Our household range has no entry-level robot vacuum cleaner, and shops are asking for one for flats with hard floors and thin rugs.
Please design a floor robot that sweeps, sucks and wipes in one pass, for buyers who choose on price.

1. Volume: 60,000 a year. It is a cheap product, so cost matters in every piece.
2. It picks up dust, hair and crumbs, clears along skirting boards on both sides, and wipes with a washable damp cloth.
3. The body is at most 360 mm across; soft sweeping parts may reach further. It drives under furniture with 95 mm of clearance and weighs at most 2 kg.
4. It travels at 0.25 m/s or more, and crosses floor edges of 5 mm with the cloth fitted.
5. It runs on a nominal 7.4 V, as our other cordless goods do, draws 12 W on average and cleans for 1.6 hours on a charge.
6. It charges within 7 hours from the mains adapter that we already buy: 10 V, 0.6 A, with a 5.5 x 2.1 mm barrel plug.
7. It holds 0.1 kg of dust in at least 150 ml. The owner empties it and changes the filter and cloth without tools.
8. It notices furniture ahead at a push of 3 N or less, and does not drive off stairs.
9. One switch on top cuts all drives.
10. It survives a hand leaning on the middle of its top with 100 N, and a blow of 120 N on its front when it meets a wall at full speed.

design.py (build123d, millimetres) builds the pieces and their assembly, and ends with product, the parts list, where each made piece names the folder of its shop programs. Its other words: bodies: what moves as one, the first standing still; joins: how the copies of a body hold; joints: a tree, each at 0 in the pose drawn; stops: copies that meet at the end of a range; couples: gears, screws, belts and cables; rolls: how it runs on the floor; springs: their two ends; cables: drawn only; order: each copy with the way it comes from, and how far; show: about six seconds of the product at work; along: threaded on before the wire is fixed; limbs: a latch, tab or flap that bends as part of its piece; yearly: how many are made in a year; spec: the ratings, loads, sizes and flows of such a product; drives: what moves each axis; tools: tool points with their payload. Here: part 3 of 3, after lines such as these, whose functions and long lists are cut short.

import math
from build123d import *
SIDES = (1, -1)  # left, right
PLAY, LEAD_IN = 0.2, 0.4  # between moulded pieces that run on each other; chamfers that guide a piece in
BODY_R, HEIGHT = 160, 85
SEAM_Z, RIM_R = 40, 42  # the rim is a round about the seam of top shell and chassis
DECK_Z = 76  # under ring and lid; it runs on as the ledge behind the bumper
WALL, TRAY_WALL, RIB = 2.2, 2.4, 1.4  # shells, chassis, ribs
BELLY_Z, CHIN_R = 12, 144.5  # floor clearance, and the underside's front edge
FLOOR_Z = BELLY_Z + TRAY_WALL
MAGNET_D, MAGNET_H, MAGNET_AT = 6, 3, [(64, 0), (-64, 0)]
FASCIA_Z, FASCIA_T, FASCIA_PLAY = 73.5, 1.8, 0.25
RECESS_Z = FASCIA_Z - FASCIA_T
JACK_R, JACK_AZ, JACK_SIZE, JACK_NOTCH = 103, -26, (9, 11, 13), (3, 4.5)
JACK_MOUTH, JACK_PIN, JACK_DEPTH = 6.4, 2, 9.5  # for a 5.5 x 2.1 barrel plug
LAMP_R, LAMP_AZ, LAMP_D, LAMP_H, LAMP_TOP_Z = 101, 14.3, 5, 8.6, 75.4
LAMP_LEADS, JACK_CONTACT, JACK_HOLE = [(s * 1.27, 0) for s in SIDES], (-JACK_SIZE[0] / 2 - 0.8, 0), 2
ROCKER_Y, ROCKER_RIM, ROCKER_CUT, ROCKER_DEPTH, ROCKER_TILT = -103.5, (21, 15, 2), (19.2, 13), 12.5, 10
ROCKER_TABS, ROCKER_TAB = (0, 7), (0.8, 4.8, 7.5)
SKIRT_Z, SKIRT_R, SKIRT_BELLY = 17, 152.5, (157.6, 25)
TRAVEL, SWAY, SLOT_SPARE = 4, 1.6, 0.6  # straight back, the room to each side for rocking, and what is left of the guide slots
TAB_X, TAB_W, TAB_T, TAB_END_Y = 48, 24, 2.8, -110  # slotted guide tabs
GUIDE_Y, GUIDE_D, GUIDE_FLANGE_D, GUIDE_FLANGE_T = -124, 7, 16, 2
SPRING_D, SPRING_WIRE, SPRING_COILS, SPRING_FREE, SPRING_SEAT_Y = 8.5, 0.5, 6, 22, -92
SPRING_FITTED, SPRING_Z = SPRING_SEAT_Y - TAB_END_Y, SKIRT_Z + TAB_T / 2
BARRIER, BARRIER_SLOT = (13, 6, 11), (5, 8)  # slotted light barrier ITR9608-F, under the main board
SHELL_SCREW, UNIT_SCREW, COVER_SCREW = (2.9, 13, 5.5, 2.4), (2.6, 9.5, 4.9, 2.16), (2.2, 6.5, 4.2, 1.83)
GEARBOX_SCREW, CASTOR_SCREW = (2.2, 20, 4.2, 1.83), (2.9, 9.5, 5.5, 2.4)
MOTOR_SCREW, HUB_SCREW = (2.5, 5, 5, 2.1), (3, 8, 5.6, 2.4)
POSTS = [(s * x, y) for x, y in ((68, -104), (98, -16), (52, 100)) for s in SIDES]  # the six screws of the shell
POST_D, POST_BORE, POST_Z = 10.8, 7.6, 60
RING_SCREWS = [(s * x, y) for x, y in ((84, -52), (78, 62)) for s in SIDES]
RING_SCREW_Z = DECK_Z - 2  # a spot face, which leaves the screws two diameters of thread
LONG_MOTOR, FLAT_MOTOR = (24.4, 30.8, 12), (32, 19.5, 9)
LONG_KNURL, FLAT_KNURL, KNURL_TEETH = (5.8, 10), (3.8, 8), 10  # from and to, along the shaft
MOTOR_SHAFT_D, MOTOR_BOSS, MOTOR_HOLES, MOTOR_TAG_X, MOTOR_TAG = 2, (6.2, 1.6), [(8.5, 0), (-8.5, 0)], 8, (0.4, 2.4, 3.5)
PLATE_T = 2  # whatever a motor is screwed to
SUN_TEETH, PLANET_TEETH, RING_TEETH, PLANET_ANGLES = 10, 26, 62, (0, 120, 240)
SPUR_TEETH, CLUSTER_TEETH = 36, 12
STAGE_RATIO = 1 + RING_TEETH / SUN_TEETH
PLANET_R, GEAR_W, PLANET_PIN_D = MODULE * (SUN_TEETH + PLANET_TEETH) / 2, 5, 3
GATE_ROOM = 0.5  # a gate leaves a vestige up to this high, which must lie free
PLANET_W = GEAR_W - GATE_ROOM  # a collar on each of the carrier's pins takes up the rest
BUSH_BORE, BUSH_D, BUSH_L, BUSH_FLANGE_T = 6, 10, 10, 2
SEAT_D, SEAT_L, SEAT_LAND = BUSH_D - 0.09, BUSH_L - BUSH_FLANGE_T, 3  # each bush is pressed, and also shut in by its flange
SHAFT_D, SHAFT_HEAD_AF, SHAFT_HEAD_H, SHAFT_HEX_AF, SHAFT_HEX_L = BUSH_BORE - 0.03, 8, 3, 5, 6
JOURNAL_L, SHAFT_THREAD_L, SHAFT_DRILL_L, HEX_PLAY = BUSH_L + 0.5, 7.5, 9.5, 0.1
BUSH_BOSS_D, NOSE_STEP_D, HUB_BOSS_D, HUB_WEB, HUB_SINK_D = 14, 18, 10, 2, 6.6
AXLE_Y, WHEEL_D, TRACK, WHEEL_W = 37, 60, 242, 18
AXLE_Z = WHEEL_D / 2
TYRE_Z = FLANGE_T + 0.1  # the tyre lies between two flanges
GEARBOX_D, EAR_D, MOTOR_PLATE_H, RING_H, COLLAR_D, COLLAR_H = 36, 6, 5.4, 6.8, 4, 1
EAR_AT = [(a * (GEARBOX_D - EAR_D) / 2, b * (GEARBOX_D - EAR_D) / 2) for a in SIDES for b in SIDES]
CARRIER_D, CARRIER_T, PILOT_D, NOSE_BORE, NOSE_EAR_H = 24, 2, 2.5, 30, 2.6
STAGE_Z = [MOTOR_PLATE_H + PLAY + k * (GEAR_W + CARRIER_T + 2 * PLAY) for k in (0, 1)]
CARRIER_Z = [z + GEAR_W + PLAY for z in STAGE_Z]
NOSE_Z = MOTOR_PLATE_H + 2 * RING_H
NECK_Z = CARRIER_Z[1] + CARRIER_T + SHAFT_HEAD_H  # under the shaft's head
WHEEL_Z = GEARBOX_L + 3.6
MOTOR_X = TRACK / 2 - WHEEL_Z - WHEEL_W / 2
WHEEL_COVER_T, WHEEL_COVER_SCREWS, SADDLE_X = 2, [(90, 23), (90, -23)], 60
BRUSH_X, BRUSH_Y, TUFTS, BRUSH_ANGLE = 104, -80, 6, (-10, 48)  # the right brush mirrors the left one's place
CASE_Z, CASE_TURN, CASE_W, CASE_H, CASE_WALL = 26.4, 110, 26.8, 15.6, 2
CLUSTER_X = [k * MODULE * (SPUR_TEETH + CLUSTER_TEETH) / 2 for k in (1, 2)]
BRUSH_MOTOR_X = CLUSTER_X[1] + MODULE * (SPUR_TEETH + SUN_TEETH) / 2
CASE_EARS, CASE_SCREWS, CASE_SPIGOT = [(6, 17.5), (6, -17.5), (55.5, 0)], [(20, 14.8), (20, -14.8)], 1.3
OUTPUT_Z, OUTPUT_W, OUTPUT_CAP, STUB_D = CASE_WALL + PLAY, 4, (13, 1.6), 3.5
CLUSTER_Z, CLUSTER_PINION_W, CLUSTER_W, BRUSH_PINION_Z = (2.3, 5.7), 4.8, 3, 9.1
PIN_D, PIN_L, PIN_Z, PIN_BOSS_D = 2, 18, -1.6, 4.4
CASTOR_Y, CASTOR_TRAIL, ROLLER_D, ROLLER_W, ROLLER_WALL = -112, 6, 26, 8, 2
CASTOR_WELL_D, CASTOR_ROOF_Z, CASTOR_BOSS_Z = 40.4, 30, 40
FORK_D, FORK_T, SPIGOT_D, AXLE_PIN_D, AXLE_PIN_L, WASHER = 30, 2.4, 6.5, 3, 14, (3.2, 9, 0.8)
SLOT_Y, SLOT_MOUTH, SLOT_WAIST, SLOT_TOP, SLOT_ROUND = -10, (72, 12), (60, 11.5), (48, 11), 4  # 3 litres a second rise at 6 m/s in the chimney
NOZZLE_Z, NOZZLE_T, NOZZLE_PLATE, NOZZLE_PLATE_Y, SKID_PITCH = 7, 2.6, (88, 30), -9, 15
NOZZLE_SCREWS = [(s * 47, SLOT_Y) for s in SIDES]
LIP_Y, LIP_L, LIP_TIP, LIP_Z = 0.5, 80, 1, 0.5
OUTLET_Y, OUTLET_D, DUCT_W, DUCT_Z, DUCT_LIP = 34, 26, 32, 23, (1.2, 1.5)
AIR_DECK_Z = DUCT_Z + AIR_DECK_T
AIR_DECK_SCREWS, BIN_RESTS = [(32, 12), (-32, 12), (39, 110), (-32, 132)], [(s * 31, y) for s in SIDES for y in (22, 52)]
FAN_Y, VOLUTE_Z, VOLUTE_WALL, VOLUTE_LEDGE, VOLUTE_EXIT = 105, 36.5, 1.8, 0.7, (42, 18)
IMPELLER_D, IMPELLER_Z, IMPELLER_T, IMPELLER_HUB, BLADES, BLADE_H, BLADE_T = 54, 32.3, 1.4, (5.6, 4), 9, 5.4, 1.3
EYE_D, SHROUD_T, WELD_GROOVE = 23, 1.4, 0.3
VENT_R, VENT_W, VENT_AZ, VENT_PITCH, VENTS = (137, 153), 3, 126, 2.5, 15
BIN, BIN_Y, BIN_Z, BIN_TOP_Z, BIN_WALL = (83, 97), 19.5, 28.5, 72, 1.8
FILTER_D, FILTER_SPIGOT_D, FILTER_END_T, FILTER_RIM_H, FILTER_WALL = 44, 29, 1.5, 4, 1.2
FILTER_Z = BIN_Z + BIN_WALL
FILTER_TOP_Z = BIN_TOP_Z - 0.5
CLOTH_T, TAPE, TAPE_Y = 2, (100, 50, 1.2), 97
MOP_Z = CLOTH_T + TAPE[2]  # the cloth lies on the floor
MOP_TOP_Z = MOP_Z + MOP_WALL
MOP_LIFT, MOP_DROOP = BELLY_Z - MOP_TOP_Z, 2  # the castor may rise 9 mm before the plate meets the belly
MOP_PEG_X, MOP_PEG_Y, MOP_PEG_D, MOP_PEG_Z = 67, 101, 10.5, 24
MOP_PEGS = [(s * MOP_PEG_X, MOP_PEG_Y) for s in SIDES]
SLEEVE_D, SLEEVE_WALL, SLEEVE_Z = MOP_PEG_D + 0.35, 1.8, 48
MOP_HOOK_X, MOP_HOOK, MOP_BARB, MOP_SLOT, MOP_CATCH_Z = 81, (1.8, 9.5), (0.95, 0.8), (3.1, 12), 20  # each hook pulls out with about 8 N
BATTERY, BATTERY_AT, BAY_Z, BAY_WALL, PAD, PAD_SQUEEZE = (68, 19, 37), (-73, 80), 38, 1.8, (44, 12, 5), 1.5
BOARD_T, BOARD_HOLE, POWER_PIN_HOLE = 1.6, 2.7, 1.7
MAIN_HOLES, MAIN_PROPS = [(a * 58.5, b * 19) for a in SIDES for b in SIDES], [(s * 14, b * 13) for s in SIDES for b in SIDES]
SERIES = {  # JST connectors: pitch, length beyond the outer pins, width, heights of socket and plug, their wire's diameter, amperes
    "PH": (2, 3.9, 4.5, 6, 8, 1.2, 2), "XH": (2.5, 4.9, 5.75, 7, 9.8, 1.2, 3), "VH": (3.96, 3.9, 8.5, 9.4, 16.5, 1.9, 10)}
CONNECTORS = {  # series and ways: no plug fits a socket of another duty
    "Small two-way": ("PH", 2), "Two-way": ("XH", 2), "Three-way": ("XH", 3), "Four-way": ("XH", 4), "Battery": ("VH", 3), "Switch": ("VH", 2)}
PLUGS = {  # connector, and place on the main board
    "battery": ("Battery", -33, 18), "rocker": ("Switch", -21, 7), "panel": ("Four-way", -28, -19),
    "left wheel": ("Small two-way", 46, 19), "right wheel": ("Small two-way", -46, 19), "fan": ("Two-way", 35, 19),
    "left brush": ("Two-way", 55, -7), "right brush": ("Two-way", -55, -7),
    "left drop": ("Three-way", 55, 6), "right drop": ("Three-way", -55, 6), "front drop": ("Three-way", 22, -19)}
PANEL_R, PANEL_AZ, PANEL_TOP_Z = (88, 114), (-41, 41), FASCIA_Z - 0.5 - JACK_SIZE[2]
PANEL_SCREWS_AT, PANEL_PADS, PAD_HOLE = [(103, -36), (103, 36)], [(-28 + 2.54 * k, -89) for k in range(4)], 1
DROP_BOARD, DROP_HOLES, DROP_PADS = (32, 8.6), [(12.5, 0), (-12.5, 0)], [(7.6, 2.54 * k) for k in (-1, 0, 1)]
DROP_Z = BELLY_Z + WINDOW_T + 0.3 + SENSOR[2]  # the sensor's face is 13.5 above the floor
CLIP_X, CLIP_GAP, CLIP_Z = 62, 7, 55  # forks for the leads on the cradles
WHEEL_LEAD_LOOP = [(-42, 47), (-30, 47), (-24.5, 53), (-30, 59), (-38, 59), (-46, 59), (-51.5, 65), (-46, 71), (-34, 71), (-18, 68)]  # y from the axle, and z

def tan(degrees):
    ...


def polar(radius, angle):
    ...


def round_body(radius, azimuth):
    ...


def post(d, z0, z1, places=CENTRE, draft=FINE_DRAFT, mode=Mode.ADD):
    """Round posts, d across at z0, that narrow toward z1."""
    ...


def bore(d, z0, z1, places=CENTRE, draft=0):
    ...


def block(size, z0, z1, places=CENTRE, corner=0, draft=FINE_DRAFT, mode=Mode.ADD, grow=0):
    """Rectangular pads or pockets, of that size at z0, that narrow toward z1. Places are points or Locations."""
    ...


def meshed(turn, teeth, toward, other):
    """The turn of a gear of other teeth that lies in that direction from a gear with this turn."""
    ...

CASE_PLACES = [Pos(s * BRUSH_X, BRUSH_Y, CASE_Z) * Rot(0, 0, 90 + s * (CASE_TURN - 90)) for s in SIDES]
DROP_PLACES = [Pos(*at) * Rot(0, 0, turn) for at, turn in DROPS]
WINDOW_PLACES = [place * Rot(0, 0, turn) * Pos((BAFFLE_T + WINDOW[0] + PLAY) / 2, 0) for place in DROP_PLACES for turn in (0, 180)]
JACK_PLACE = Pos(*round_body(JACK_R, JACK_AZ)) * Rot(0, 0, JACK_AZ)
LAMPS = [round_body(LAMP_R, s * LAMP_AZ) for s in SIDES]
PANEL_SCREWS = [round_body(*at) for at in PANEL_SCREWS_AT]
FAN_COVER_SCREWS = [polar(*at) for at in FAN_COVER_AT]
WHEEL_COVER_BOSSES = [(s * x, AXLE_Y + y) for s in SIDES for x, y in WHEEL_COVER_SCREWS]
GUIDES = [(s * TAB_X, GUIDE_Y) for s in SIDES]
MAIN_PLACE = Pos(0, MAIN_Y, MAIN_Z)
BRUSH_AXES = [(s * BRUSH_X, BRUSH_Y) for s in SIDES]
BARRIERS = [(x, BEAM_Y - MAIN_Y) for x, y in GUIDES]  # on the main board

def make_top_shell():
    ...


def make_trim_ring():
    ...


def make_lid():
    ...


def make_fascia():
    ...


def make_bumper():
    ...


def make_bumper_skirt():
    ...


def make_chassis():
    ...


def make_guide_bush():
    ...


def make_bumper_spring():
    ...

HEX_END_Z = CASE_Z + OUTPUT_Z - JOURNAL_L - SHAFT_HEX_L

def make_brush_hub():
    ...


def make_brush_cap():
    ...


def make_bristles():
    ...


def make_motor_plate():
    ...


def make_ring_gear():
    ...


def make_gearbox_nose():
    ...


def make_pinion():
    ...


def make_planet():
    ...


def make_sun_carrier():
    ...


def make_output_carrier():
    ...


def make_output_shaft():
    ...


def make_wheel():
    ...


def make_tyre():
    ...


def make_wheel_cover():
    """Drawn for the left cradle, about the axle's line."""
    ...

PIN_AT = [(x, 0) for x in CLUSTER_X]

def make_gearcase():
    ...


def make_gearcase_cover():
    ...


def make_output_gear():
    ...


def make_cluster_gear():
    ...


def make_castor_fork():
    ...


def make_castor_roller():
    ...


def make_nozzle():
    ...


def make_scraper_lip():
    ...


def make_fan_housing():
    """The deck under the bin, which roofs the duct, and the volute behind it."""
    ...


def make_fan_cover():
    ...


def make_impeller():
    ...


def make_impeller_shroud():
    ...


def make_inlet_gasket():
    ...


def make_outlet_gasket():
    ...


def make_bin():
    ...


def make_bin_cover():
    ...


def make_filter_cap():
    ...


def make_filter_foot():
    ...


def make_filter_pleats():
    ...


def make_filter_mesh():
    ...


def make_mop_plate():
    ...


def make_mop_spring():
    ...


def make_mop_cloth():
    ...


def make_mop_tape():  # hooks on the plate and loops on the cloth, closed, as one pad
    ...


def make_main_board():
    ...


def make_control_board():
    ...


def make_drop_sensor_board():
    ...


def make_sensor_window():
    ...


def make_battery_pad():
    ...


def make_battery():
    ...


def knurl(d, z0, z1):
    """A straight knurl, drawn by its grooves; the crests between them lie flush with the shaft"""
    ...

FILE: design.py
def motor(size):
    d, length, _ = size
    with BuildPart() as can:
        post(d, 0, 3 - length, draft=0)
        fillet(can.edges().sort_by(Axis.Z)[-1], 0.9)
        post(d - 1, 3 - length, -length, draft=0)  # end cap
        post(MOTOR_BOSS[0], 0, MOTOR_BOSS[1], draft=0)
        post(MOTOR_BOSS[0], -length, -length - MOTOR_BOSS[1], draft=0)
        block(MOTOR_TAG, -length, -length - MOTOR_TAG[2], [(s * MOTOR_TAG_X, 0) for s in SIDES], draft=0)
        bore(MOTOR_SHAFT_D + 0.04, MOTOR_BOSS[1], -length)
        bore(MOTOR_SCREW[0], 0, -5, MOTOR_HOLES)
    return can.part


def motor_shaft(size, knurled):
    with BuildPart() as shaft:
        post(MOTOR_SHAFT_D, 0.1 - size[1], size[2], draft=0)
        chamfer(shaft.edges().sort_by(Axis.Z)[-1], 0.2)
        knurl(MOTOR_SHAFT_D, *knurled)
    return shaft.part


def make_long_motor():
    return motor(LONG_MOTOR)


def make_long_motor_shaft():
    return motor_shaft(LONG_MOTOR, LONG_KNURL)


def make_flat_motor():
    return motor(FLAT_MOTOR)


def make_flat_motor_shaft():
    return motor_shaft(FLAT_MOTOR, FLAT_KNURL)


def tube(inside, outside, length, edge=0):
    with BuildPart() as part:
        post(outside, 0, length, draft=0)
        if inside:
            bore(inside, 0, length)
        if edge:
            chamfer(part.edges().filter_by(GeomType.CIRCLE), edge)
    return part.part


def make_castor_pin():
    with BuildPart() as pin:
        add(tube(0, AXLE_PIN_D, AXLE_PIN_L, 0.3))
        knurl(AXLE_PIN_D, (AXLE_PIN_L - ROLLER_W) / 2 + 1, (AXLE_PIN_L + ROLLER_W) / 2 - 1)
    return pin.part


def make_bush():
    with BuildPart() as bush:
        post(BUSH_D, 0, SEAT_L, draft=0)
        post(BUSH_BOSS_D, SEAT_L, BUSH_L, draft=0)
        bore(BUSH_BORE, 0, BUSH_L)
        rims = bush.edges().filter_by(GeomType.CIRCLE).group_by(Axis.Z)
        chamfer(rims[0] + rims[-1], 0.3)
    return bush.part


def screw(size, tapping=True):
    """A pan head screw with a cross recess."""
    d, length, head, high = size
    point = 0.8 * d if tapping else 0.12 * d
    with BuildPart() as part:
        with BuildSketch(Plane.XZ):
            Polygon((0, high), (0, -length), (0.1 * d if tapping else 0.38 * d, -length), (d / 2, point - length), (d / 2, 0),
                    (head / 2, 0), (head / 2, 0.52 * high), (0.32 * head, high), align=None)
        revolve(axis=Axis.Z)
        block((0.5 * head, 0.22 * d), high, 0.4 * high, [Rot(0, 0, 0), Rot(0, 0, 90)], draft=0, mode=Mode.SUBTRACT)
    return part.part


def make_bumper_sensor():
    with BuildPart() as barrier:
        block(BARRIER, 0, BARRIER[2], corner=0.4, draft=0)
        block((BARRIER_SLOT[0], BARRIER[1]), BARRIER[2], BARRIER[2] - BARRIER_SLOT[1], draft=0, mode=Mode.SUBTRACT)
    return barrier.part


def make_rocker_switch():
    length, width = ROCKER_CUT
    with BuildPart() as housing:
        block(ROCKER_RIM, 0, ROCKER_RIM[2], corner=1, draft=0)
        chamfer(housing.faces().sort_by(Axis.Z)[-1].edges(), 0.5)
        block(ROCKER_CUT, 0, -ROCKER_DEPTH, draft=0, grow=-0.15)
        with BuildSketch(Plane.XZ):  # snap wedges
            end = length / 2 - 0.2
            Polygon((end, -0.8), (end + 0.75, -2.9), (end, -0.65 * ROCKER_DEPTH), align=None)
            mirror(about=Plane.YZ)
        extrude(amount=0.22 * width, both=True)
        block((length - 2.3, width - 1.7), ROCKER_RIM[2], -4.6, draft=0, mode=Mode.SUBTRACT)
        with Locations(Location((0, 0, ROCKER_RIM[2] / 2), (90, 0, 0))):
            Cylinder(0.65, width - 0.8, mode=Mode.SUBTRACT)
        block(ROCKER_TAB, -ROCKER_DEPTH, -ROCKER_DEPTH - ROCKER_TAB[2], [(x, 0) for x in ROCKER_TABS], draft=0)
    return housing.part


def make_rocker():
    r, top = ROCKER_CUT[0] / 2 - 1.3, ROCKER_RIM[2] / 2 + 0.3
    end = top + r * tan(ROCKER_TILT)
    pivot = Plane(Pos(0, 0, ROCKER_RIM[2] / 2) * Rot(0, -ROCKER_TILT, 0) * Rot(90, 0, 0))  # switched off
    with BuildPart() as rocker:
        with BuildSketch(pivot):
            Circle(r)
            Polygon((0, top), (-r, end), (-r, -2), (r, -2), (r, end), align=None, mode=Mode.INTERSECT)
        extrude(amount=ROCKER_CUT[1] / 2 - 1, both=True)
        with Locations(pivot):
            Cylinder(0.6, ROCKER_CUT[1] - 0.9)
    return rocker.part


def make_charging_socket():
    with BuildPart() as socket:
        block(JACK_SIZE, 0, JACK_SIZE[2], corner=0.5, draft=0)
        bore(JACK_MOUTH, JACK_SIZE[2], JACK_SIZE[2] - JACK_DEPTH)
        block((1.6, 2.4), 0, JACK_SIZE[2] - 1, [JACK_CONTACT], draft=0)  # sleeve contact
    return socket.part


def make_socket_pin():
    with BuildPart() as pin:
        post(JACK_PIN, JACK_SIZE[2] - JACK_DEPTH, JACK_SIZE[2] - 1, draft=0)
        fillet(pin.edges().sort_by(Axis.Z)[-1], 0.6)
    return pin.part


def make_lamp():
    flange = LAMP_TOP_Z - LAMP_H - PANEL_TOP_Z
    with BuildPart() as lamp:
        post(LAMP_D, flange, flange + LAMP_H, draft=0)
        fillet(lamp.edges().sort_by(Axis.Z)[-1], LAMP_D / 2 - 0.1)
        post(LAMP_D + 0.8, flange, flange + 1, draft=0)
        block((0.5, 0.5), 0, flange, LAMP_LEADS, draft=0)  # leads
    return lamp.part


def board_socket(series, ways):
    pitch, spare, width, height, *_ = SERIES[series]
    size = ((ways - 1) * pitch + spare, width)
    with BuildPart() as socket:
        block(size, 0, height, draft=0)
        block(size, height, 1.8, draft=0, mode=Mode.SUBTRACT, grow=-0.5)
        block((ways * pitch - 2.4, 2), height, 1.8, [(0, width / 2)], draft=0, mode=Mode.SUBTRACT)  # keyway
    return socket.part


def lead_plug(series, ways):
    pitch, spare, width, shoulder, height, *_ = SERIES[series]
    size = ((ways - 1) * pitch + spare, width)
    with BuildPart() as plug:
        block(size, 1.8, shoulder, draft=0, grow=-0.55)
        block(size, shoulder, height, draft=0)
        block((ways * pitch - 2.6, 1), 1.8, shoulder, [(0, width / 2 - 0.5)], draft=0)  # key
    return plug.part


# Where the units stand

OVER = Rot(180, 0, 0)
AXLES = [Plane((s * MOTOR_X, AXLE_Y, AXLE_Z), (0, s, 0), (s, 0, 0)).location for s in SIDES]
COVER_PLACES = [Pos(0, AXLE_Y, BELLY_Z) * Rot(0, 0, 90 - s * 90) for s in SIDES]
BRUSHES = [Pos(*at) * Rot(0, 0, turn) for at, turn in zip(BRUSH_AXES, BRUSH_ANGLE)]
BRUSH_MOTORS = [case * Pos(BRUSH_MOTOR_X, 0, CASE_H + PLATE_T) * Rot(0, 0, 90) * OVER for case in CASE_PLACES]
FAN, CASTOR = Pos(0, FAN_Y), Pos(0, CASTOR_Y)
FAN_MOTOR = FAN * Pos(0, 0, VOLUTE_Z + PLATE_T) * Rot(0, 0, 90) * OVER
ROLLER = CASTOR * Pos(0, CASTOR_TRAIL, ROLLER_D / 2) * Rot(0, 90, 0)
DROP_BOARDS = [place * Pos(0, 0, DROP_Z + BOARD_T) * Rot(0, 180, 0) for place in DROP_PLACES]
ROCKER_PLACE = Pos(0, ROCKER_Y, FASCIA_Z)
PLUG_PLACES = {name: MAIN_PLACE * Pos(x, y, BOARD_T) for name, (kind, x, y) in PLUGS.items()}
PLUGS_OF = {kind: [name for name in PLUGS if PLUGS[name][0] == kind] for kind in CONNECTORS}
FILTER = Pos(0, OUTLET_Y, FILTER_Z)


def spots(points, z, place=Location(), turn=Location()):
    return [place * Pos(x, y, z) * turn for x, y in points]


def gear_turns(side):
    """Turns of output gear, both clusters and pinion of a brush drive, in its case."""
    turns = [BRUSH_ANGLE[side] - 90 - SIDES[side] * (CASE_TURN - 90)]
    for teeth in (CLUSTER_TEETH, CLUSTER_TEETH, SUN_TEETH):
        turns.append(meshed(turns[-1], SPUR_TEETH, 0, teeth))
    return [Rot(0, 0, turn) for turn in turns]


if __name__ == "__main__":
    turns = [gear_turns(side) for side in (0, 1)]
    planet_places = [Pos(*polar(PLANET_R, a), z) * Rot(0, 0, meshed(0, SUN_TEETH, a, PLANET_TEETH)) for z in STAGE_Z for a in PLANET_ANGLES]
    long_motor, long_shaft, flat_motor, flat_shaft = make_long_motor(), make_long_motor_shaft(), make_flat_motor(), make_flat_motor_shaft()
    motor_plate, ring_gear, nose, pinion, planet = make_motor_plate(), make_ring_gear(), make_gearbox_nose(), make_pinion(), make_planet()
    sun_carrier, output_carrier, output_shaft = make_sun_carrier(), make_output_carrier(), make_output_shaft()
    wheel, tyre, wheel_cover = make_wheel(), make_tyre(), make_wheel_cover()
    gearcase, gearcase_cover, output_gear, cluster = make_gearcase(), make_gearcase_cover(), make_output_gear(), make_cluster_gear()
    hub, cap, bristles, guide, spring = make_brush_hub(), make_brush_cap(), make_bristles(), make_guide_bush(), make_bumper_spring()
    barrier, mop_spring = make_bumper_sensor(), make_mop_spring()
    window, drop_board, lamp = make_sensor_window(), make_drop_sensor_board(), make_lamp()
    bush, gear_pin, magnet = make_bush(), tube(0, PIN_D, PIN_L, 0.2), tube(0, MAGNET_D, MAGNET_H, 0.15)
    shell_screw, unit_screw, cover_screw, gearbox_screw = screw(SHELL_SCREW), screw(UNIT_SCREW), screw(COVER_SCREW), screw(GEARBOX_SCREW)
    motor_screw, hub_screw = screw(MOTOR_SCREW, False), screw(HUB_SCREW, False)
    sockets, plugs = ({kind: make(*CONNECTORS[kind]) for kind in CONNECTORS} for make in (board_socket, lead_plug))
    assembly = Compound(children=[
        Location() * make_chassis(),  # Chassis-1
        Location() * make_top_shell(),  # Top shell-1
        Pos(0, 0, DECK_Z) * make_trim_ring(),  # Trim ring-1
        Pos(0, 0, DECK_Z) * make_lid(),  # Lid-1
        Pos(0, 0, RECESS_Z) * make_fascia(),  # Fascia-1
        *[at * magnet for z in (DECK_Z - MAGNET_H, DECK_Z + PLAY) for at in spots(MAGNET_AT, z)],  # Magnet
        *[at * shell_screw for at in spots(POSTS, POST_Z - TRAY_WALL, turn=OVER)],  # Shell screw
        *[at * cover_screw for at in spots(RING_SCREWS, RING_SCREW_Z, turn=OVER)],  # Ring screw
        Location() * make_bumper(),  # Bumper-1
        Location() * make_bumper_skirt(),  # Bumper skirt-1
        *[at * guide for at in spots(GUIDES, SKIRT_Z - PLAY)],  # Guide bush
        *[at * shell_screw for at in spots(GUIDES, SKIRT_Z - PLAY - GUIDE_FLANGE_T, turn=OVER)],  # Guide screw
        *[Pos(x, SPRING_SEAT_Y, SPRING_Z) * Rot(90, 0, 0) * spring for x, y in GUIDES],  # Bumper spring
        *[axle * long_motor for axle in AXLES],  # Wheel motor
        *[axle * long_shaft for axle in AXLES],  # Wheel motor shaft
        *[axle * motor_plate for axle in AXLES],  # Motor plate
        *[axle * Pos(0, 0, MOTOR_PLATE_H + k * RING_H) * Rot(0, 0, 90) * ring_gear for axle in AXLES for k in (0, 1)],  # Ring gear
        *[axle * Pos(0, 0, NOSE_Z) * nose for axle in AXLES],  # Gearbox nose
        *[at * gearbox_screw for axle in AXLES for at in spots(EAR_AT, NOSE_Z + NOSE_EAR_H, axle)],  # Gearbox screw
        *[axle * Pos(0, 0, STAGE_Z[0] - GATE_ROOM) * pinion for axle in AXLES],  # Pinion
        *[axle * at * planet for axle in AXLES for at in planet_places],  # Planet
        *[axle * Pos(0, 0, CARRIER_Z[0]) * sun_carrier for axle in AXLES],  # Sun carrier
        *[axle * Pos(0, 0, CARRIER_Z[1]) * output_carrier for axle in AXLES],  # Output carrier
        *[axle * Pos(0, 0, NECK_Z) * output_shaft for axle in AXLES],  # Output shaft
        *[axle * Pos(0, 0, NECK_Z + PLAY + BUSH_L) * OVER * bush for axle in AXLES],  # Bush
        *[axle * Pos(0, 0, WHEEL_Z) * wheel for axle in AXLES],  # Wheel
        *[axle * Pos(0, 0, WHEEL_Z + TYRE_Z) * tyre for axle in AXLES],  # Tyre
        *[axle * Pos(0, 0, NECK_Z + JOURNAL_L + SHAFT_HEX_L + HUB_WEB) * hub_screw for axle in AXLES],  # Hub screw
        *[at * wheel_cover for at in COVER_PLACES],  # Wheel cover
        *[at * unit_screw for at in spots(WHEEL_COVER_BOSSES, BELLY_Z - WHEEL_COVER_T, turn=OVER)],  # Wheel cover screw
        *[case * gearcase for case in CASE_PLACES],  # Gearcase
        *[case * Pos(0, 0, CASE_H) * gearcase_cover for case in CASE_PLACES],  # Gearcase cover
        *[at * flat_motor for at in BRUSH_MOTORS],  # Brush motor
        *[at * flat_shaft for at in BRUSH_MOTORS],  # Brush motor shaft
        *[case * Pos(BRUSH_MOTOR_X, 0, BRUSH_PINION_Z) * t[3] * pinion for case, t in zip(CASE_PLACES, turns)],  # Pinion
        *[case * Pos(CLUSTER_X[k], 0, CLUSTER_Z[k]) * t[k + 1] * cluster for case, t in zip(CASE_PLACES, turns) for k in (0, 1)],  # Cluster gear
        *[at * gear_pin for case in CASE_PLACES for at in spots(PIN_AT, PIN_Z, case)],  # Gear pin
        *[case * Pos(0, 0, OUTPUT_Z) * t[0] * output_gear for case, t in zip(CASE_PLACES, turns)],  # Output gear
        *[brush * Pos(0, 0, CASE_Z + OUTPUT_Z) * OVER * output_shaft for brush in BRUSHES],  # Output shaft
        *[case * Pos(0, 0, CASE_WALL) * OVER * bush for case in CASE_PLACES],  # Bush
        *[at * cover_screw for case in CASE_PLACES for at in spots(CASE_SCREWS, CASE_H + PLATE_T, case)],  # Gearcase screw
        *[at * unit_screw for case in CASE_PLACES for at in spots(CASE_EARS, CASE_WALL, case)],  # Drive screw
        *[brush * hub for brush in BRUSHES],  # Brush hub
        *[brush * cap for brush in BRUSHES],  # Brush cap
        *[brush * bristles for brush in BRUSHES],  # Bristles
        *[brush * Pos(0, 0, HEX_END_Z - HUB_WEB) * OVER * hub_screw for brush in BRUSHES],  # Hub screw
        *[at * motor_screw for face in [*AXLES, *BRUSH_MOTORS, FAN_MOTOR] for at in spots(MOTOR_HOLES, PLATE_T, face)],  # Motor screw
        CASTOR * make_castor_fork(),  # Castor fork-1
        ROLLER * make_castor_roller(),  # Castor roller-1

        ROLLER * Pos(0, 0, -AXLE_PIN_L / 2) * make_castor_pin(),  # Castor pin-1
        CASTOR * Pos(0, 0, CASTOR_BOSS_Z + PLAY) * tube(*WASHER),  # Castor washer-1
        CASTOR * Pos(0, 0, CASTOR_BOSS_Z + PLAY + WASHER[2]) * screw(CASTOR_SCREW),  # Castor screw-1
        Location() * make_nozzle(),  # Nozzle-1
        Pos(0, LIP_Y, BELLY_Z) * make_scraper_lip(),  # Scraper lip-1
        *[at * unit_screw for at in spots(NOZZLE_SCREWS, BELLY_Z - NOZZLE_T, turn=OVER)],  # Nozzle screw
        Location() * make_fan_housing(),  # Fan housing-1
        FAN * Pos(0, 0, VOLUTE_Z) * make_fan_cover(),  # Fan cover-1
        FAN_MOTOR * long_motor,  # Fan motor-1
        FAN_MOTOR * long_shaft,  # Fan motor shaft-1
        FAN * Pos(0, 0, IMPELLER_Z) * make_impeller(),  # Impeller-1
        FAN * Pos(0, 0, IMPELLER_Z - BLADE_H + WELD_GROOVE) * make_impeller_shroud(),  # Impeller shroud-1
        *[at * cover_screw for at in spots(FAN_COVER_SCREWS, VOLUTE_Z + PLATE_T, FAN)],  # Fan cover screw
        *[at * unit_screw for at in spots(AIR_DECK_SCREWS, AIR_DECK_Z)],  # Fan screw
        Pos(0, SLOT_Y, AIR_DECK_Z) * make_inlet_gasket(),  # Inlet gasket-1
        Pos(0, OUTLET_Y, AIR_DECK_Z) * make_outlet_gasket(),  # Outlet gasket-1
        Location() * make_bin(),  # Bin-1
        Location() * make_bin_cover(),  # Bin cover-1
        FILTER * make_filter_foot(),  # Filter foot-1
        FILTER * Pos(0, 0, FILTER_END_T) * make_filter_pleats(),  # Filter pleats-1
        FILTER * Pos(0, 0, FILTER_END_T) * make_filter_mesh(),  # Filter mesh-1
        Pos(0, OUTLET_Y, FILTER_TOP_Z) * OVER * make_filter_cap(),  # Filter cap-1
        Location() * make_mop_plate(),  # Mop plate-1
        Pos(0, TAPE_Y, MOP_Z - TAPE[2]) * make_mop_tape(),  # Mop tape-1
        Pos(0, 0, MOP_Z - TAPE[2] - CLOTH_T) * make_mop_cloth(),  # Mop cloth-1
        *[at * mop_spring for at in spots(MOP_PEGS, MOP_PEG_Z)],  # Mop spring
        Pos(*BATTERY_AT, FLOOR_Z) * make_battery(),  # Battery-1
        Pos(*BATTERY_AT, FLOOR_Z + BATTERY[2]) * make_battery_pad(),  # Battery pad-1
        MAIN_PLACE * make_main_board(),  # Main board-1
        *[at * cover_screw for at in spots(MAIN_HOLES, BOARD_T, MAIN_PLACE)],  # Board screw
        *[at * barrier for at in spots(BARRIERS, 0, MAIN_PLACE, OVER)],  # Bumper sensor
        *[PLUG_PLACES[name] * sockets["Small two-way"] for name in PLUGS_OF["Small two-way"]],  # Small two-way socket
        *[PLUG_PLACES[name] * plugs["Small two-way"] for name in PLUGS_OF["Small two-way"]],  # Small two-way plug
        *[PLUG_PLACES[name] * sockets["Two-way"] for name in PLUGS_OF["Two-way"]],  # Two-way socket
        *[PLUG_PLACES[name] * plugs["Two-way"] for name in PLUGS_OF["Two-way"]],  # Two-way plug
        *[PLUG_PLACES[name] * sockets["Three-way"] for name in PLUGS_OF["Three-way"]],  # Three-way socket
        *[PLUG_PLACES[name] * plugs["Three-way"] for name in PLUGS_OF["Three-way"]],  # Three-way plug
        PLUG_PLACES["panel"] * sockets["Four-way"],  # Four-way socket-1
        PLUG_PLACES["panel"] * plugs["Four-way"],  # Four-way plug-1
        PLUG_PLACES["battery"] * sockets["Battery"],  # Battery socket-1
        PLUG_PLACES["battery"] * plugs["Battery"],  # Battery plug-1
        PLUG_PLACES["rocker"] * sockets["Switch"],  # Switch socket-1
        PLUG_PLACES["rocker"] * plugs["Switch"],  # Switch plug-1
        Pos(0, 0, PANEL_TOP_Z - BOARD_T) * make_control_board(),  # Control board-1
        *[at * cover_screw for at in spots(PANEL_SCREWS, PANEL_TOP_Z - BOARD_T, turn=OVER)],  # Panel screw
        Pos(0, 0, PANEL_TOP_Z) * JACK_PLACE * make_charging_socket(),  # Charging socket-1
        Pos(0, 0, PANEL_TOP_Z) * JACK_PLACE * make_socket_pin(),  # Charging pin-1
        Pos(*LAMPS[0], PANEL_TOP_Z) * lamp,  # Red lamp-1
        Pos(*LAMPS[1], PANEL_TOP_Z) * lamp,  # Green lamp-1
        ROCKER_PLACE * make_rocker_switch(),  # Power switch-1
        ROCKER_PLACE * make_rocker(),  # Rocker-1
        *[place * Pos(0, 0, BELLY_Z) * window for place in WINDOW_PLACES],  # Sensor window
        *[at * drop_board for at in DROP_BOARDS],  # Drop sensor board
        *[at * cover_screw for place in DROP_PLACES for at in spots(DROP_HOLES, DROP_Z + BOARD_T, place)],  # Sensor screw
    ])


# What it is made of, how it moves and how it goes together

X, Y, Z = [1, 0, 0], [0, 1, 0], [0, 0, 1]
DOWN, HANDS = [0, 0, -1], ("left", "right")
BLACK, SATIN, WHITE, GREY = "black plastic", "#1e1f21 plastic", "#eeeae0 plastic", "#77797c plastic"
POM = "acetal (POM)"


def where(place, *offset):
    return list((place * Pos(*offset or (0, 0, 0))).position)


def copies(name, count, set_number=0):
    """Names of the copies in the first set of that many, or in a later one."""
    return [f"{name}-{set_number * count + k + 1}" for k in range(count)]


def made(name, material, finish, **more):
    return {name: {"folder": name.lower().replace(" ", "_"), "material": material, "finish": finish, **more}}


def bought(what, *parts, **more):
    return {name: {"bought": what, "material": material, "finish": finish, "grams": grams, **more} for name, material, finish, grams in parts}


def standard(size, *names):
    return {name: {"bought": size} for name in names}


def tapping(size, *names):
    return standard(f"TAPPING {size[0]}x{size[1]}", *names)


def locking(size, pitch, name, grams):
    thread = {"male": True, "d": size[0], "pitch": pitch, "from": [0, 0, 0], "to": [0, 0, -size[1]]}
    return bought(f"pan head screw ISO 7045 M{size[0]} x {size[1]} with thread-locking patch, DIN 267-28", (name, "steel", "zinc steel", grams), threads=[thread])


def motor_entry(name, what, grams):
    threads = [{"male": False, "d": MOTOR_SCREW[0], "pitch": 0.45, "from": [x, y, 0], "to": [x, y, -5]} for x, y in MOTOR_HOLES]
    return {**bought(what, (name, "steel", "zinc steel", grams), threads=threads), **bought(what, (name + " shaft", "steel", "steel", 1))}


def hinge(name, on, moves, at, axis, **more):
    return {"name": name, "type": "hinge", "on": on, "moves": moves, "at": at, "axis": axis, **more}


def put(names, way=None, travel=40):
    names = [names] if isinstance(names, str) else names
    return {"put": names, "from": way, "travel": travel} if way else {"put": names}


def group(name, *steps):
    return {"group": name, "steps": list(steps)}


pieces = {
    **made("Chassis", "ABS", BLACK), **made("Top shell", "ABS", "#58595b paint"), **made("Trim ring", "ABS", "#8b8c8e paint"),
    **made("Lid", "ABS", "#08080a plastic"), **made("Fascia", "ABS", "#141416 plastic"),
    **made("Bumper", "ABS", SATIN), **made("Bumper skirt", "ABS", SATIN), **made("Guide bush", POM, WHITE), **made("Bumper spring", "spring steel", "steel"),
    **made("Motor plate", POM, GREY), **made("Ring gear", POM, WHITE), **made("Gearbox nose", POM, GREY), **made("Pinion", POM, WHITE),
    **made("Planet", "PA6", "#e2d6b4 plastic"), **made("Sun carrier", POM, WHITE), **made("Output carrier", POM, WHITE),
    **made("Output shaft", "cold-heading steel C10C", "steel",
           threads=[{"male": False, "d": HUB_SCREW[0], "pitch": 0.5, "from": [0, 0, JOURNAL_L + SHAFT_HEX_L], "to": [0, 0, JOURNAL_L + SHAFT_HEX_L - SHAFT_THREAD_L]}]),
    **made("Wheel", "ABS", GREY), **made("Tyre", "rubber NR", "black rubber"), **made("Wheel cover", "ABS", BLACK),
    **made("Gearcase", "ABS", GREY), **made("Gearcase cover", "PA6", GREY), **made("Output gear", POM, WHITE), **made("Cluster gear", "PA6", "#e2d6b4 plastic"),
    **made("Brush hub", "PP", BLACK), **made("Brush cap", "PP", BLACK), **made("Castor fork", POM, BLACK), **made("Castor roller", "PA6", GREY),
    **made("Nozzle", "ABS", BLACK), **made("Scraper lip", "TPE", "dark grey rubber"),
    **made("Fan housing", "ABS", GREY), **made("Fan cover", "ABS", GREY), **made("Impeller", POM, WHITE), **made("Impeller shroud", POM, WHITE),
    **made("Inlet gasket", "foam", "dark grey foam"), **made("Outlet gasket", "foam", "dark grey foam"), **made("Battery pad", "foam", "dark grey foam"),
    **made("Bin", "ABS", "clear"), **made("Bin cover", "ABS", "clear"), **made("Filter foot", "rubber NBR", "black rubber"), **made("Filter cap", "ABS", GREY),
    **made("Mop plate", "ABS", BLACK), **made("Mop cloth", "fabric", "#9db7c9 fabric"), **made("Mop spring", "stainless steel 304", "stainless steel"),
    **made("Sensor window", "PC", "clear"),
    **made("Main board", "FR4", "green"), **made("Control board", "FR4", "green"), **made("Drop sensor board", "FR4", "green"),
    **motor_entry("Wheel motor", "brushed DC motor 370, 7.4 V, 6500 rpm, 2.5 mN m at 0.35 A, knurled shaft, suppressor", 50),
    **motor_entry("Brush motor", "brushed DC motor 500, 7.4 V, 6000 rpm, 1.5 mN m at 0.2 A, knurled shaft, suppressor, PTC against stalling", 44),
    **motor_entry("Fan motor", "brushed DC motor 370, 7.4 V, 16000 rpm, 2.5 mN m at 0.75 A, knurled shaft, suppressor", 50),
    **bought("Li-ion battery pack 2S 18650, 7.4 V 2600 mAh, with 7 A protection board and thermistor", ("Battery", "cells in a PVC sleeve", "#2d62b3 plastic", 96)),
    **bought("nylon brush filament 0.2 mm, ring of six fused tufts", ("Bristles", "PA6", "#343436 plastic", 8), flexible=True),
    **bought("pleated nonwoven filter medium", ("Filter pleats", "nonwoven", "white felt", 2)),
    **bought("nylon filter mesh sleeve", ("Filter mesh", "PA6", "white fabric", 0.4)),
    **bought("hook-and-loop tape 50 mm", ("Mop tape", "fabric", "black fabric", 3)),
    **bought("flanged sintered bronze bush 6 x 10 x 10, flange 14 x 2", ("Bush", "sintered bronze SINT-A50, oil-soaked", "bronze, brass-coloured", 4.3)),
    **bought("large washer ISO 7093 M3", ("Castor washer", "steel", "zinc steel", 0.35)),
    **bought("slotted light barrier (photo-interrupter) ITR9608-F, gap 5", ("Bumper sensor", "pc", BLACK, 0.7)),
    **bought("rectangular rocker switch 21 x 15, cut-out 19.2 x 13, 1-pole, 6 A", ("Power switch", "pa66", BLACK, 2.8), ("Rocker", "pa66", "#2c2c2e plastic", 0.9)),
    **bought("DC barrel socket 5.5 x 2.1, upright, for boards, 24 V 2.5 A", ("Charging socket", "pbt", BLACK, 1.3), ("Charging pin", "brass", "nickel", 0.3)),
    **bought("LED 5 mm red, 20 mA", ("Red lamp", "epoxy", "#f0504a plastic", 0.3)), **bought("LED 5 mm green, 20 mA", ("Green lamp", "epoxy", "#2fbf63 plastic", 0.3)),
    **standard(f"MAGNET {MAGNET_D}x{MAGNET_H}", "Magnet"), **standard(f"ISO2338 {PIN_D}x{PIN_L}", "Gear pin"),
    **bought(f"steel pin {AXLE_PIN_D} x {AXLE_PIN_L}, knurled in the middle", ("Castor pin", "steel", "nickel", 0.9)),
    **locking(MOTOR_SCREW, 0.45, "Motor screw", 0.4), **locking(HUB_SCREW, 0.5, "Hub screw", 0.7),
    **tapping(SHELL_SCREW, "Shell screw", "Guide screw"), **tapping(GEARBOX_SCREW, "Gearbox screw"), **tapping(CASTOR_SCREW, "Castor screw"),
    **tapping(UNIT_SCREW, "Wheel cover screw", "Drive screw", "Nozzle screw", "Fan screw"),
    **tapping(COVER_SCREW, "Ring screw", "Gearcase screw", "Fan cover screw", "Board screw", "Panel screw", "Sensor screw")}
for kind, (series, ways) in CONNECTORS.items():
    grams = round(0.04 * ways * SERIES[series][0], 2)
    pieces |= bought(f"JST {series} connector, {ways} ways, {SERIES[series][-1]} A", (kind + " socket", "pa66", WHITE, grams), (kind + " plug", "pa66", WHITE, grams))
board_sockets = [name for kind in CONNECTORS for name in copies(kind + " socket", len(PLUGS_OF[kind]))]

filter_parts = ["Filter foot-1", "Filter pleats-1", "Filter mesh-1", "Filter cap-1"]
bodies = {
    "frame": ["Chassis-1"], "bumper": ["Bumper-1", "Bumper skirt-1"], "lid": ["Lid-1", *copies("Magnet", 2, 1)], "bin": ["Bin-1", "Bin cover-1", *filter_parts],
    "impeller": ["Fan motor shaft-1", "Impeller-1", "Impeller shroud-1"], "rocker": ["Rocker-1"],
    "fork": ["Castor fork-1", "Castor washer-1", "Castor screw-1"], "roller": ["Castor roller-1", "Castor pin-1"],
    "mop": ["Mop plate-1", "Mop tape-1", "Mop cloth-1"]}
joints = [
    hinge("fan", "frame", "impeller", where(FAN_MOTOR), DOWN),
    hinge("castor swivel", "frame", "fork", where(CASTOR, 0, 0, CASTOR_ROOF_Z), Z), hinge("castor wheel", "fork", "roller", where(ROLLER), X),
    hinge("power", "frame", "rocker", where(ROCKER_PLACE, 0, 0, ROCKER_RIM[2] / 2), Y, range=[0, 2 * ROCKER_TILT], holds_by=["Rocker-1", "Power switch-1"]),
    # struck at one side, the bumper also rocks 2 degrees about the far guide bush and breaks the near beam alone
    {"name": "bumper", "type": "slide", "on": "frame", "moves": "bumper", "at": [0, GUIDE_Y, SPRING_Z], "axis": Y, "range": [0, TRAVEL]},
    # the floor holds the mop up; off the floor it hangs on its hooks
    {"name": "mop", "type": "slide", "on": "frame", "moves": "mop", "at": [0, MOP_PEG_Y, BELLY_Z], "axis": Z, "range": [-MOP_DROOP, MOP_LIFT],
     "holds_by": "load", "lifted": True},
    # the lid sticks by its magnets, and its rib holds the bin down
    {"name": "lid", "type": "slide", "on": "frame", "moves": "lid", "at": [0, 0, DECK_Z], "axis": Z, "range": [0, 90], "loose": True},
    {"name": "bin", "type": "slide", "on": "frame", "moves": "bin", "at": [0, BIN_Y, BIN_Z], "axis": Z, "range": [0, 60], "loose": True, "after": {"lid": 90}}]
drives = [{"joint": "fan", "by": ["Fan motor-1", "Fan motor shaft-1"], "rated": 0.0025, "peak": 0.008, "speed": 84000}]  # peak: on its starting ramp, 2 A
joins = [
    ["Bumper-1", "Bumper skirt-1", "weld"], ["Impeller-1", "Impeller shroud-1", "weld"], ["Impeller-1", "Fan motor shaft-1", "press"],
    ["Castor pin-1", "Castor roller-1", "press"], ["Castor pin-1", "Castor fork-1", "snap"],
    ["Fascia-1", "Top shell-1", "glue"], ["Power switch-1", "Fascia-1", "snap"],
    ["Bin cover-1", "Bin-1", "snap"], ["Filter foot-1", "Bin-1", "press"],  # the filter is pushed on and pulled off by hand
    ["Mop tape-1", "Mop plate-1", "glue"], ["Mop tape-1", "Mop cloth-1", "sew"],  # the tape parts between its hooks and loops, so that the cloth peels off
    ["Battery pad-1", "Battery-1", "glue"], ["Inlet gasket-1", "Fan housing-1", "glue"], ["Outlet gasket-1", "Fan housing-1", "glue"],
    *[[medium, end, "glue"] for medium in filter_parts[1:3] for end in filter_parts[::3]],  # the filter is changed as one cartridge
    *[[name, host, "glue"] for k, host in enumerate(("Top shell-1", "Lid-1")) for name in copies("Magnet", 2, k)],
    *[[name, "Chassis-1", "glue"] for name in copies("Sensor window", 6)],
    *[[name, "Control board-1", "solder"] for name in ("Charging socket-1", "Red lamp-1", "Green lamp-1")],
    *[[name, "Main board-1", "solder"] for name in (*board_sockets, *copies("Bumper sensor", 2))]]
stops = [{"joint": "bumper", "at": TRAVEL, "between": ["Bumper skirt-1", "Chassis-1"]}, {"joint": "mop", "at": MOP_LIFT, "between": ["Mop plate-1", "Chassis-1"]}]
couples, limbs, springs, units, fitting = [], [], [], [], []

for i, (hand, s) in enumerate(zip(HANDS, SIDES)):
    a, b, out, inward = i + 1, i + 3, [s, 0, 0], [-s, 0, 0]  # copy numbers of shared pieces: a in the wheel unit, b in the brush drive
    axle, case = AXLES[i], CASE_PLACES[i]

    # wheel unit: two planetary stages
    wheel_joint, middle, rotor = f"{hand} wheel", f"{hand} sun carrier", f"{hand} wheel rotor"
    bodies |= {wheel_joint: [f"{name}-{a}" for name in ("Wheel", "Tyre", "Output shaft", "Output carrier", "Hub screw")],
               middle: [f"Sun carrier-{a}"], rotor: [f"Wheel motor shaft-{a}", f"Pinion-{a}"]}
    joints += [hinge(name, "frame", name, where(axle, 0, 0, z), X) for name, z in ((wheel_joint, NECK_Z + BUSH_L / 2), (middle, CARRIER_Z[0]), (rotor, 0))]
    planets, rings = [copies("Planet", 3, 2 * i + stage) for stage in (0, 1)], copies("Ring gear", 2, i)
    for stage, carrier, sun, sun_copy in ((1, wheel_joint, middle, f"Sun carrier-{a}"), (0, middle, rotor, f"Pinion-{a}")):
        couples.append({"follows": sun, "drive": carrier, "ratio": STAGE_RATIO, "between": [sun_copy, planets[stage][0]], "planet": True})
        for name, angle in zip(planets[stage], PLANET_ANGLES):
            bodies[name.lower()] = [name]
            joints.append(hinge(name.lower(), carrier, name.lower(), where(axle, *polar(PLANET_R, angle), STAGE_Z[stage] + PLANET_W / 2), X))
            couples.append({"follows": name.lower(), "drive": carrier, "ratio": -RING_TEETH / PLANET_TEETH, "between": [name, rings[stage]], "planet": True})
    drives.append({"joint": wheel_joint, "by": [f"Wheel motor-{a}", f"Wheel motor shaft-{a}"], "rated": 0.1, "peak": 0.3, "speed": 600})
    joins += [[f"Pinion-{a}", f"Wheel motor shaft-{a}", "press"], [f"Bush-{a}", f"Gearbox nose-{a}", "press"],
              [f"Tyre-{a}", f"Wheel-{a}", "press"]]  # the tyre is stretched on by hand
    units += [
        group(f"{hand} nose", put(f"Gearbox nose-{a}"), put(f"Bush-{a}", inward)),
        group(f"{hand} tyred wheel", put(f"Wheel-{a}"), put(f"Tyre-{a}", inward)),
        group(f"{hand} wheel unit", put([f"Wheel motor-{a}", f"Wheel motor shaft-{a}"]), put(f"Motor plate-{a}", out), put(copies("Motor screw", 2, i), out),
              put(f"Pinion-{a}", out), put(rings[0], out), put(planets[0], out), put(f"Sun carrier-{a}", out), put(rings[1], out), put(planets[1], out),
              put(f"Output carrier-{a}", out), put(f"Output shaft-{a}", out), put(f"@{hand} nose", out), put(copies("Gearbox screw", 4, i), out),
              put(f"@{hand} tyred wheel", out), put(f"Hub screw-{a}", out))]

    # brush drive: three spur stages
    brush_joint, clusters = f"{hand} brush", copies("Cluster gear", 2, i)
    train = [(brush_joint, f"Output gear-{a}", 0), (f"{hand} slow cluster", clusters[0], CLUSTER_X[0]),
             (f"{hand} fast cluster", clusters[1], CLUSTER_X[1]), (f"{hand} brush rotor", f"Pinion-{b}", BRUSH_MOTOR_X)]
    for name, wheel_copy, x in train:
        bodies[name] = [wheel_copy]
        joints.append(hinge(name, "frame", name, where(case, x, 0, CASE_WALL), [0, 0, -s]))
    bodies[brush_joint] += [f"Output shaft-{b}", f"Hub screw-{b}", f"Brush hub-{a}", f"Brush cap-{a}", f"Bristles-{a}"]
    bodies[train[3][0]].append(f"Brush motor shaft-{a}")
    for slow, fast, teeth in zip(train, train[1:], (CLUSTER_TEETH, CLUSTER_TEETH, SUN_TEETH)):
        couples.append({"follows": fast[0], "drive": slow[0], "ratio": -SPUR_TEETH / teeth, "between": [fast[1], slow[1]]})
    drives.append({"joint": brush_joint, "by": [f"Brush motor-{a}", f"Brush motor shaft-{a}"], "rated": 0.035, "peak": 0.17, "speed": 900})
    joins += [[f"Pinion-{b}", f"Brush motor shaft-{a}", "press"], [f"Bush-{b}", f"Gearcase-{a}", "press"], [f"Brush cap-{a}", f"Brush hub-{a}", "weld"],
              *[[pin, f"Gearcase-{a}", "press"] for pin in copies("Gear pin", 2, i)]]
    units += [
        group(f"{hand} brush motor", put([f"Brush motor-{a}", f"Brush motor shaft-{a}"]), put(f"Gearcase cover-{a}", DOWN), put(copies("Motor screw", 2, 2 + i), DOWN), put(f"Pinion-{b}", DOWN)),
        group(f"{hand} brush drive", put(f"Gearcase-{a}"), put(f"Bush-{b}", DOWN), put(copies("Gear pin", 2, i), Z), put(f"Output shaft-{b}", Z), put(f"Output gear-{a}", Z),
              put(clusters[0], Z), put(clusters[1], Z), put(f"@{hand} brush motor", Z), put(copies("Gearcase screw", 2, i), Z)),
        group(f"{hand} side brush", put(f"Brush hub-{a}"), put(f"Bristles-{a}", Z), put(f"Brush cap-{a}", Z))]

    # this side of the bumper and of the mop
    springs += [{"copy": f"Bumper spring-{a}", "from": ["frame", [s * TAB_X, SPRING_SEAT_Y, SPRING_Z]], "to": ["bumper", [s * TAB_X, TAB_END_Y, SPRING_Z]]},
                {"copy": f"Mop spring-{a}", "from": ["frame", [*MOP_PEGS[i], SLEEVE_Z]], "to": ["mop", [*MOP_PEGS[i], MOP_PEG_Z]]}]
    stops.append({"joint": "bumper", "at": 0, "between": ["Bumper skirt-1", f"Guide bush-{a}"]})
    joins.append([f"Mop spring-{a}", "Chassis-1", "press"])
    hook_x, hook_z = s * (MOP_HOOK_X + MOP_HOOK[0] / 2), MOP_TOP_Z + 0.5
    limbs.append({"name": f"{hand} mop hook", "of": "Mop plate-1", "at": [hook_x, MOP_PEG_Y, hook_z], "axis": [0, s, 0], "range": [0, 3],
                  "box": [[hook_x - 3, MOP_PEG_Y - MOP_HOOK[1], hook_z], [hook_x + 3, MOP_PEG_Y + MOP_HOOK[1], MOP_CATCH_Z + 8]]})
    fitting += [put(f"@{hand} brush drive", Z, 70), put(copies("Drive screw", 3, i), Z, 60),
                put(f"@{hand} wheel unit", DOWN, 70), put(f"Wheel cover-{a}", DOWN), put(copies("Wheel cover screw", 2, i), DOWN)]

order = [
    *units,
    group("roller", put("Castor roller-1"), put("Castor pin-1", X)),
    group("castor", put("Castor fork-1"), put("@roller", DOWN)),
    group("nozzle", put("Nozzle-1"), put("Scraper lip-1", Z)),
    group("impeller", put("Impeller-1"), put("Impeller shroud-1", DOWN)),
    group("fan rotor", put(["Fan motor-1", "Fan motor shaft-1"]), put("Fan cover-1", DOWN), put(copies("Motor screw", 2, 4), DOWN), put("@impeller", DOWN)),
    group("fan", put("Fan housing-1"), put("@fan rotor", Z), put(copies("Fan cover screw", 3), Z, 60), put(["Inlet gasket-1", "Outlet gasket-1"], Z)),
    group("main board", put("Main board-1"), put(board_sockets, Z), put(copies("Bumper sensor", 2), DOWN)),
    group("control board", put("Control board-1"), put(["Charging socket-1", "Charging pin-1"], Z), put(["Red lamp-1", "Green lamp-1"], Z)),
    group("top", put("Top shell-1"), put(copies("Magnet", 2), Z), put("Trim ring-1", Z), put(copies("Ring screw", 4), DOWN, 60), put("Fascia-1", Z),
          put(["Power switch-1", "Rocker-1"], Z), put("@control board", DOWN, 60), put(copies("Panel screw", 2), DOWN)),
    group("bumper", put("Bumper skirt-1"), put("Bumper-1", Z, 60)),
    group("mop", put("Mop plate-1"), put("Mop tape-1", DOWN), put("Mop cloth-1", DOWN)),
    group("filter", put(filter_parts[0]), *[put(name, Z, 50) for name in filter_parts[1:]]),
    group("bin", put("Bin-1"), put("@filter", Z, 60), put("Bin cover-1", Z)),
    group("lid", put("Lid-1"), put(copies("Magnet", 2, 1), DOWN)),
    put("Chassis-1"), put(copies("Sensor window", 6), DOWN), put(copies("Drop sensor board", 3), Z, 60), put(copies("Sensor screw", 6), Z, 60),
    put("@castor", DOWN), put("Castor washer-1", Z), put("Castor screw-1", Z, 50), put("@nozzle", DOWN), put(copies("Nozzle screw", 2), DOWN),
    *fitting,
    put("@fan", Z, 60), put(copies("Fan screw", 4), Z, 70), put("@main board", Z, 50), put(copies("Board screw", 4), Z, 50),
    put(copies("Three-way plug", 3), Z), put(copies("Two-way plug", 3), Z), put(copies("Small two-way plug", 2), Z),
    put("Battery-1", Z, 70), put("Battery pad-1", Z), put("Battery plug-1", Z),
    put(["Four-way plug-1", "Switch plug-1"], Z),  # while the top is held up on their leads
    put("@top", Z, 60), put(copies("Shell screw", 6), DOWN, 70),
    put(copies("Bumper spring", 2), DOWN), put("@bumper", [0, -1, 0], 160), put(copies("Guide bush", 2), DOWN), put(copies("Guide screw", 2), DOWN),
    *[step for i, hand in enumerate(HANDS) for step in (put(f"@{hand} side brush", DOWN), put(f"Hub screw-{i + 3}", DOWN))],
    put(copies("Mop spring", 2), DOWN, 50), put("@mop", DOWN), put("@bin", Z, 70), put("@lid", Z)]


def harness(plug, way, ends, arrive, *approaches):
    """One wire from each pin of a plug on the main board, side by side along a way: pin 1 to the first terminal, and so on."""
    pitch, *_, height, wire_d, _ = SERIES[CONNECTORS[PLUGS[plug][0]][0]]
    colours, wires = {2: ("red", "black"), 3: ("red", "yellow", "black"), 4: ("red", "black", "yellow", "blue")}[len(ends)], []
    for k, (end, colour) in enumerate(zip(ends, colours)):
        across = k - (len(ends) - 1) / 2
        centre = [Vector(where(PLUG_PLACES[plug], 0, 0, height)), *map(Vector, way), Vector(end)]
        points = [Vector(where(PLUG_PLACES[plug], across * pitch, 0, height))]
        beside = Vector(X)
        for before, here, after in zip(centre, centre[1:], centre[2:]):
            heading = (after - before).normalized()
            beside = (beside - heading * beside.dot(heading)).normalized()
            points.append(here + beside * across * (wire_d + 0.4))
        points += [Vector(end) + Vector(offset) for offset in approaches] + [Vector(end)]
        headings = [Z, *[list(((c - b).normalized() + (b - a).normalized()).normalized()) for a, b, c in zip(points, points[1:], points[2:])], arrive]
        wires.append({"d": wire_d, "finish": f"{colour} plastic", "through": [["frame", list(p), h] for p, h in zip(points, headings)]})
    return wires


def tags(place, size, side):
    """Where the wires meet the edges of a motor's tags, from one side or the other."""
    return [where(place, s * MOTOR_TAG_X, side * MOTOR_TAG[1] / 2, -size[1] - 0.6 * MOTOR_TAG[2]) for s in (-1, 1)]


def drop_pads(k):
    return [where(DROP_BOARDS[k], *pad, 0) for pad in DROP_PADS]


# Rails and leads. Battery and rocker leads are 0.75 mm2 on VH plugs (both 10 A); wheel leads 0.2 mm2 on PH plugs (both 2 A),
# so that no bridge's lead fits a socket that carries VM; all others 0.25 mm2 on XH plugs (both 3 A).
#   VIN    10 V, 0.6 A: mains adapter, charging socket, diode D3 and charger U1 of the control board, which feeds VBAT through the panel lead.
#   VBAT   7.4 V: battery lead (plus, thermistor, minus), 8 A fuse F1, tracks 4 mm wide. The pack's protection opens at 7 A, and resets.
#          Mean 1.6 A, 12 W: fan 0.75, brushes 2 x 0.2, wheels 2 x 0.2 (half their rated torque), logic 0.05; 2600 mAh last 1.6 h.
#          Peak 5.8 A, were all to come at once: fan 2, brushes 2 x 0.97, wheels 2 x 0.9, logic 0.1.
#   VM     7.4 V: VBAT through the rocker lead; the 6 A rocker is the stop switch, and cuts all drives.
#   +5V    5 V, 0.1 A: regulator U3 from VM, for the main board's controller U1, buzzer and sensors.
#   Wheel motors: bridge U2 (1.2 A, 3.2 A peak), shunts R11 and R12; wheel leads. U1 cuts each at 0.9 A, and takes 0.35 A for a second,
#          which is less than a slipping tyre draws, as a jam: it backs off, and then stops and beeps.
#   Brush motors: transistor Q2 (5.7 A), shunt R20, cut after 0.2 s above 1 A; brush leads. The right one is crossed, so that both sweep inward.
#   Fan: transistor Q1 (5.7 A), shunt R19, ramped up at 2 A at most, and cut if it then stays above 1.2 A; fan lead.
#   Drop sensors: emitters pulsed by U1, each receiver on its own analogue input; drop leads (emitter, receiver, minus).
#   Bumper sensors: light barriers U4 and U5, soldered under the main board, on inputs of U1; a dead one reads as a bump.
#   Red lamp (charging) and green lamp (full): status outputs of the charger.
cables = [
    *harness("battery", [(-39, -39, 58), (-54, -32, 60), (-CLIP_X, -14, 55), (-CLIP_X, AXLE_Y - 12, 50), (-CLIP_X, AXLE_Y + 8, 50), (-54, 64, 59)],
             [[BATTERY_AT[0] + 28 + 2.4 * k, BATTERY_AT[1], FLOOR_Z + BATTERY[2]] for k in (-1, 0, 1)], DOWN, (-1, -5, 8)),
    *harness("fan", [(43, -41, 53), (56, -28, 57), (CLIP_X, 0, 53), (CLIP_X, AXLE_Y, 50), (58, 66, 54), (42, 86, 60)],
             tags(FAN_MOTOR, LONG_MOTOR, 1), [-1, 0, 0], (15, -1, -0.5)),
    *harness("front drop", [(20, -84, 45), (12, -94, 39), (-8, -98, 36.5), (-21, -112, 36), (-20, -130, 36)], drop_pads(0), DOWN, (-3, 0.5, 10)),
    # the two leads to the top shell lie in loops, 10 mm clear of the bin's well, so that they can be plugged in while it is held 80 mm up
    *harness("rocker", [(-17, -50, 55), (-4, -48, 60), (14, -48, 61), (26, -58, 61), (21, -73, 56), (7, -86, 46)],
             [where(ROCKER_PLACE, x, 0, -ROCKER_DEPTH - ROCKER_TAB[2]) for x in ROCKER_TABS], Z, (0, 5.5, -8.5)),
    *harness("panel", [(-30, -70, 47), (-35, -54, 50), (-35, -46, 59), (-30, -53, 68), (-26, -65, 65), (-24, -74, 55)],
             [[*pad, PANEL_TOP_Z - BOARD_T] for pad in PANEL_PADS], Z, (0, 6, -8))]
for i, (hand, s) in enumerate(zip(HANDS, SIDES)):
    along_case = 90 + s * (CASE_TURN - 90)
    cables += [
        # the loop lets the wheel unit down out of its cradle, for a new tyre
        *harness(f"{hand} wheel", [(s * 49, -30, 46), *[(s * 50, AXLE_Y + y, z) for y, z in WHEEL_LEAD_LOOP]],
                 tags(AXLES[i], LONG_MOTOR, 1), DOWN, (0, -4, 26), (0, 0, 11)),
        # plus goes to the other tag on the right motor, which so turns against the left one
        *harness(f"{hand} brush", [(s * 57, -63, 54), (s * 65, -63, 64), (s * 77, -68, 68)],
                 tags(BRUSH_MOTORS[i], FLAT_MOTOR, -1)[::s], [*polar(1, along_case), 0], (0, -12, 1)),
        *harness(f"{hand} drop", [(s * 60, -46, 47), (s * 72, -26, 44), (s * 90, -4, 40), (s * 118, -7, 37), (s * 137, -5, 36)],
                 drop_pads(i + 1), DOWN, (0, -3, 10))]

product = {
    "name": "Robot vacuum cleaner", "yearly": 60000,
    "pieces": pieces, "bodies": bodies, "joins": joins, "joints": joints, "stops": stops, "couples": couples, "limbs": limbs,
    "springs": springs, "drives": drives, "cables": cables, "order": order,
    "rolls": {"along": [0, -1, 0], "wheels": [["left wheel", "Tyre-1"], ["right wheel", "Tyre-2"], ["castor wheel", "Castor roller-1"]]},
    "tools": [{"on": "Bin-1", "at": [0, BIN_Y, FILTER_Z], "payload_kg": 0.1}],
    "show": [
        {"move": {"power": 2 * ROCKER_TILT}, "seconds": 0.3},
        {"move": {"roll": 280, "left brush": 720, "right brush": 720, "fan": 1800}, "seconds": 2.4, "steady": True},
        {"move": {"bumper": TRAVEL, "mop": MOP_LIFT / 2}, "seconds": 0.3},
        {"move": {"roll": 180, "bumper": 0, "mop": 0, "castor swivel": 180, "fan": 2520}, "seconds": 1},
        {"move": {"power": 0}, "seconds": 0.3},
        {"move": {"lid": 90}, "seconds": 0.8},
        {"move": {"bin": 60}, "seconds": 0.9}],
    "spec": {
        "size": [None, None, HEIGHT],
        "grams": 1500,
        "volts": 7.4, "watts": 12, "run_hours": 1.6,
        "loads": [{"on": "Lid-1", "newtons": 100, "way": DOWN, "at": [0, 0, HEIGHT]},  # a hand leans on it
                  {"on": "Bumper skirt-1", "newtons": 120, "way": Y, "at": [0, -BODY_R, SEAM_Z]}],  # it meets a wall at full speed
        "flows": [{"of": "air", "in": [0, SLOT_Y, NOZZLE_Z + 1], "out": [*round_body(VENT_R[0] + 3, VENT_AZ), BELLY_Z + 1]}]}}
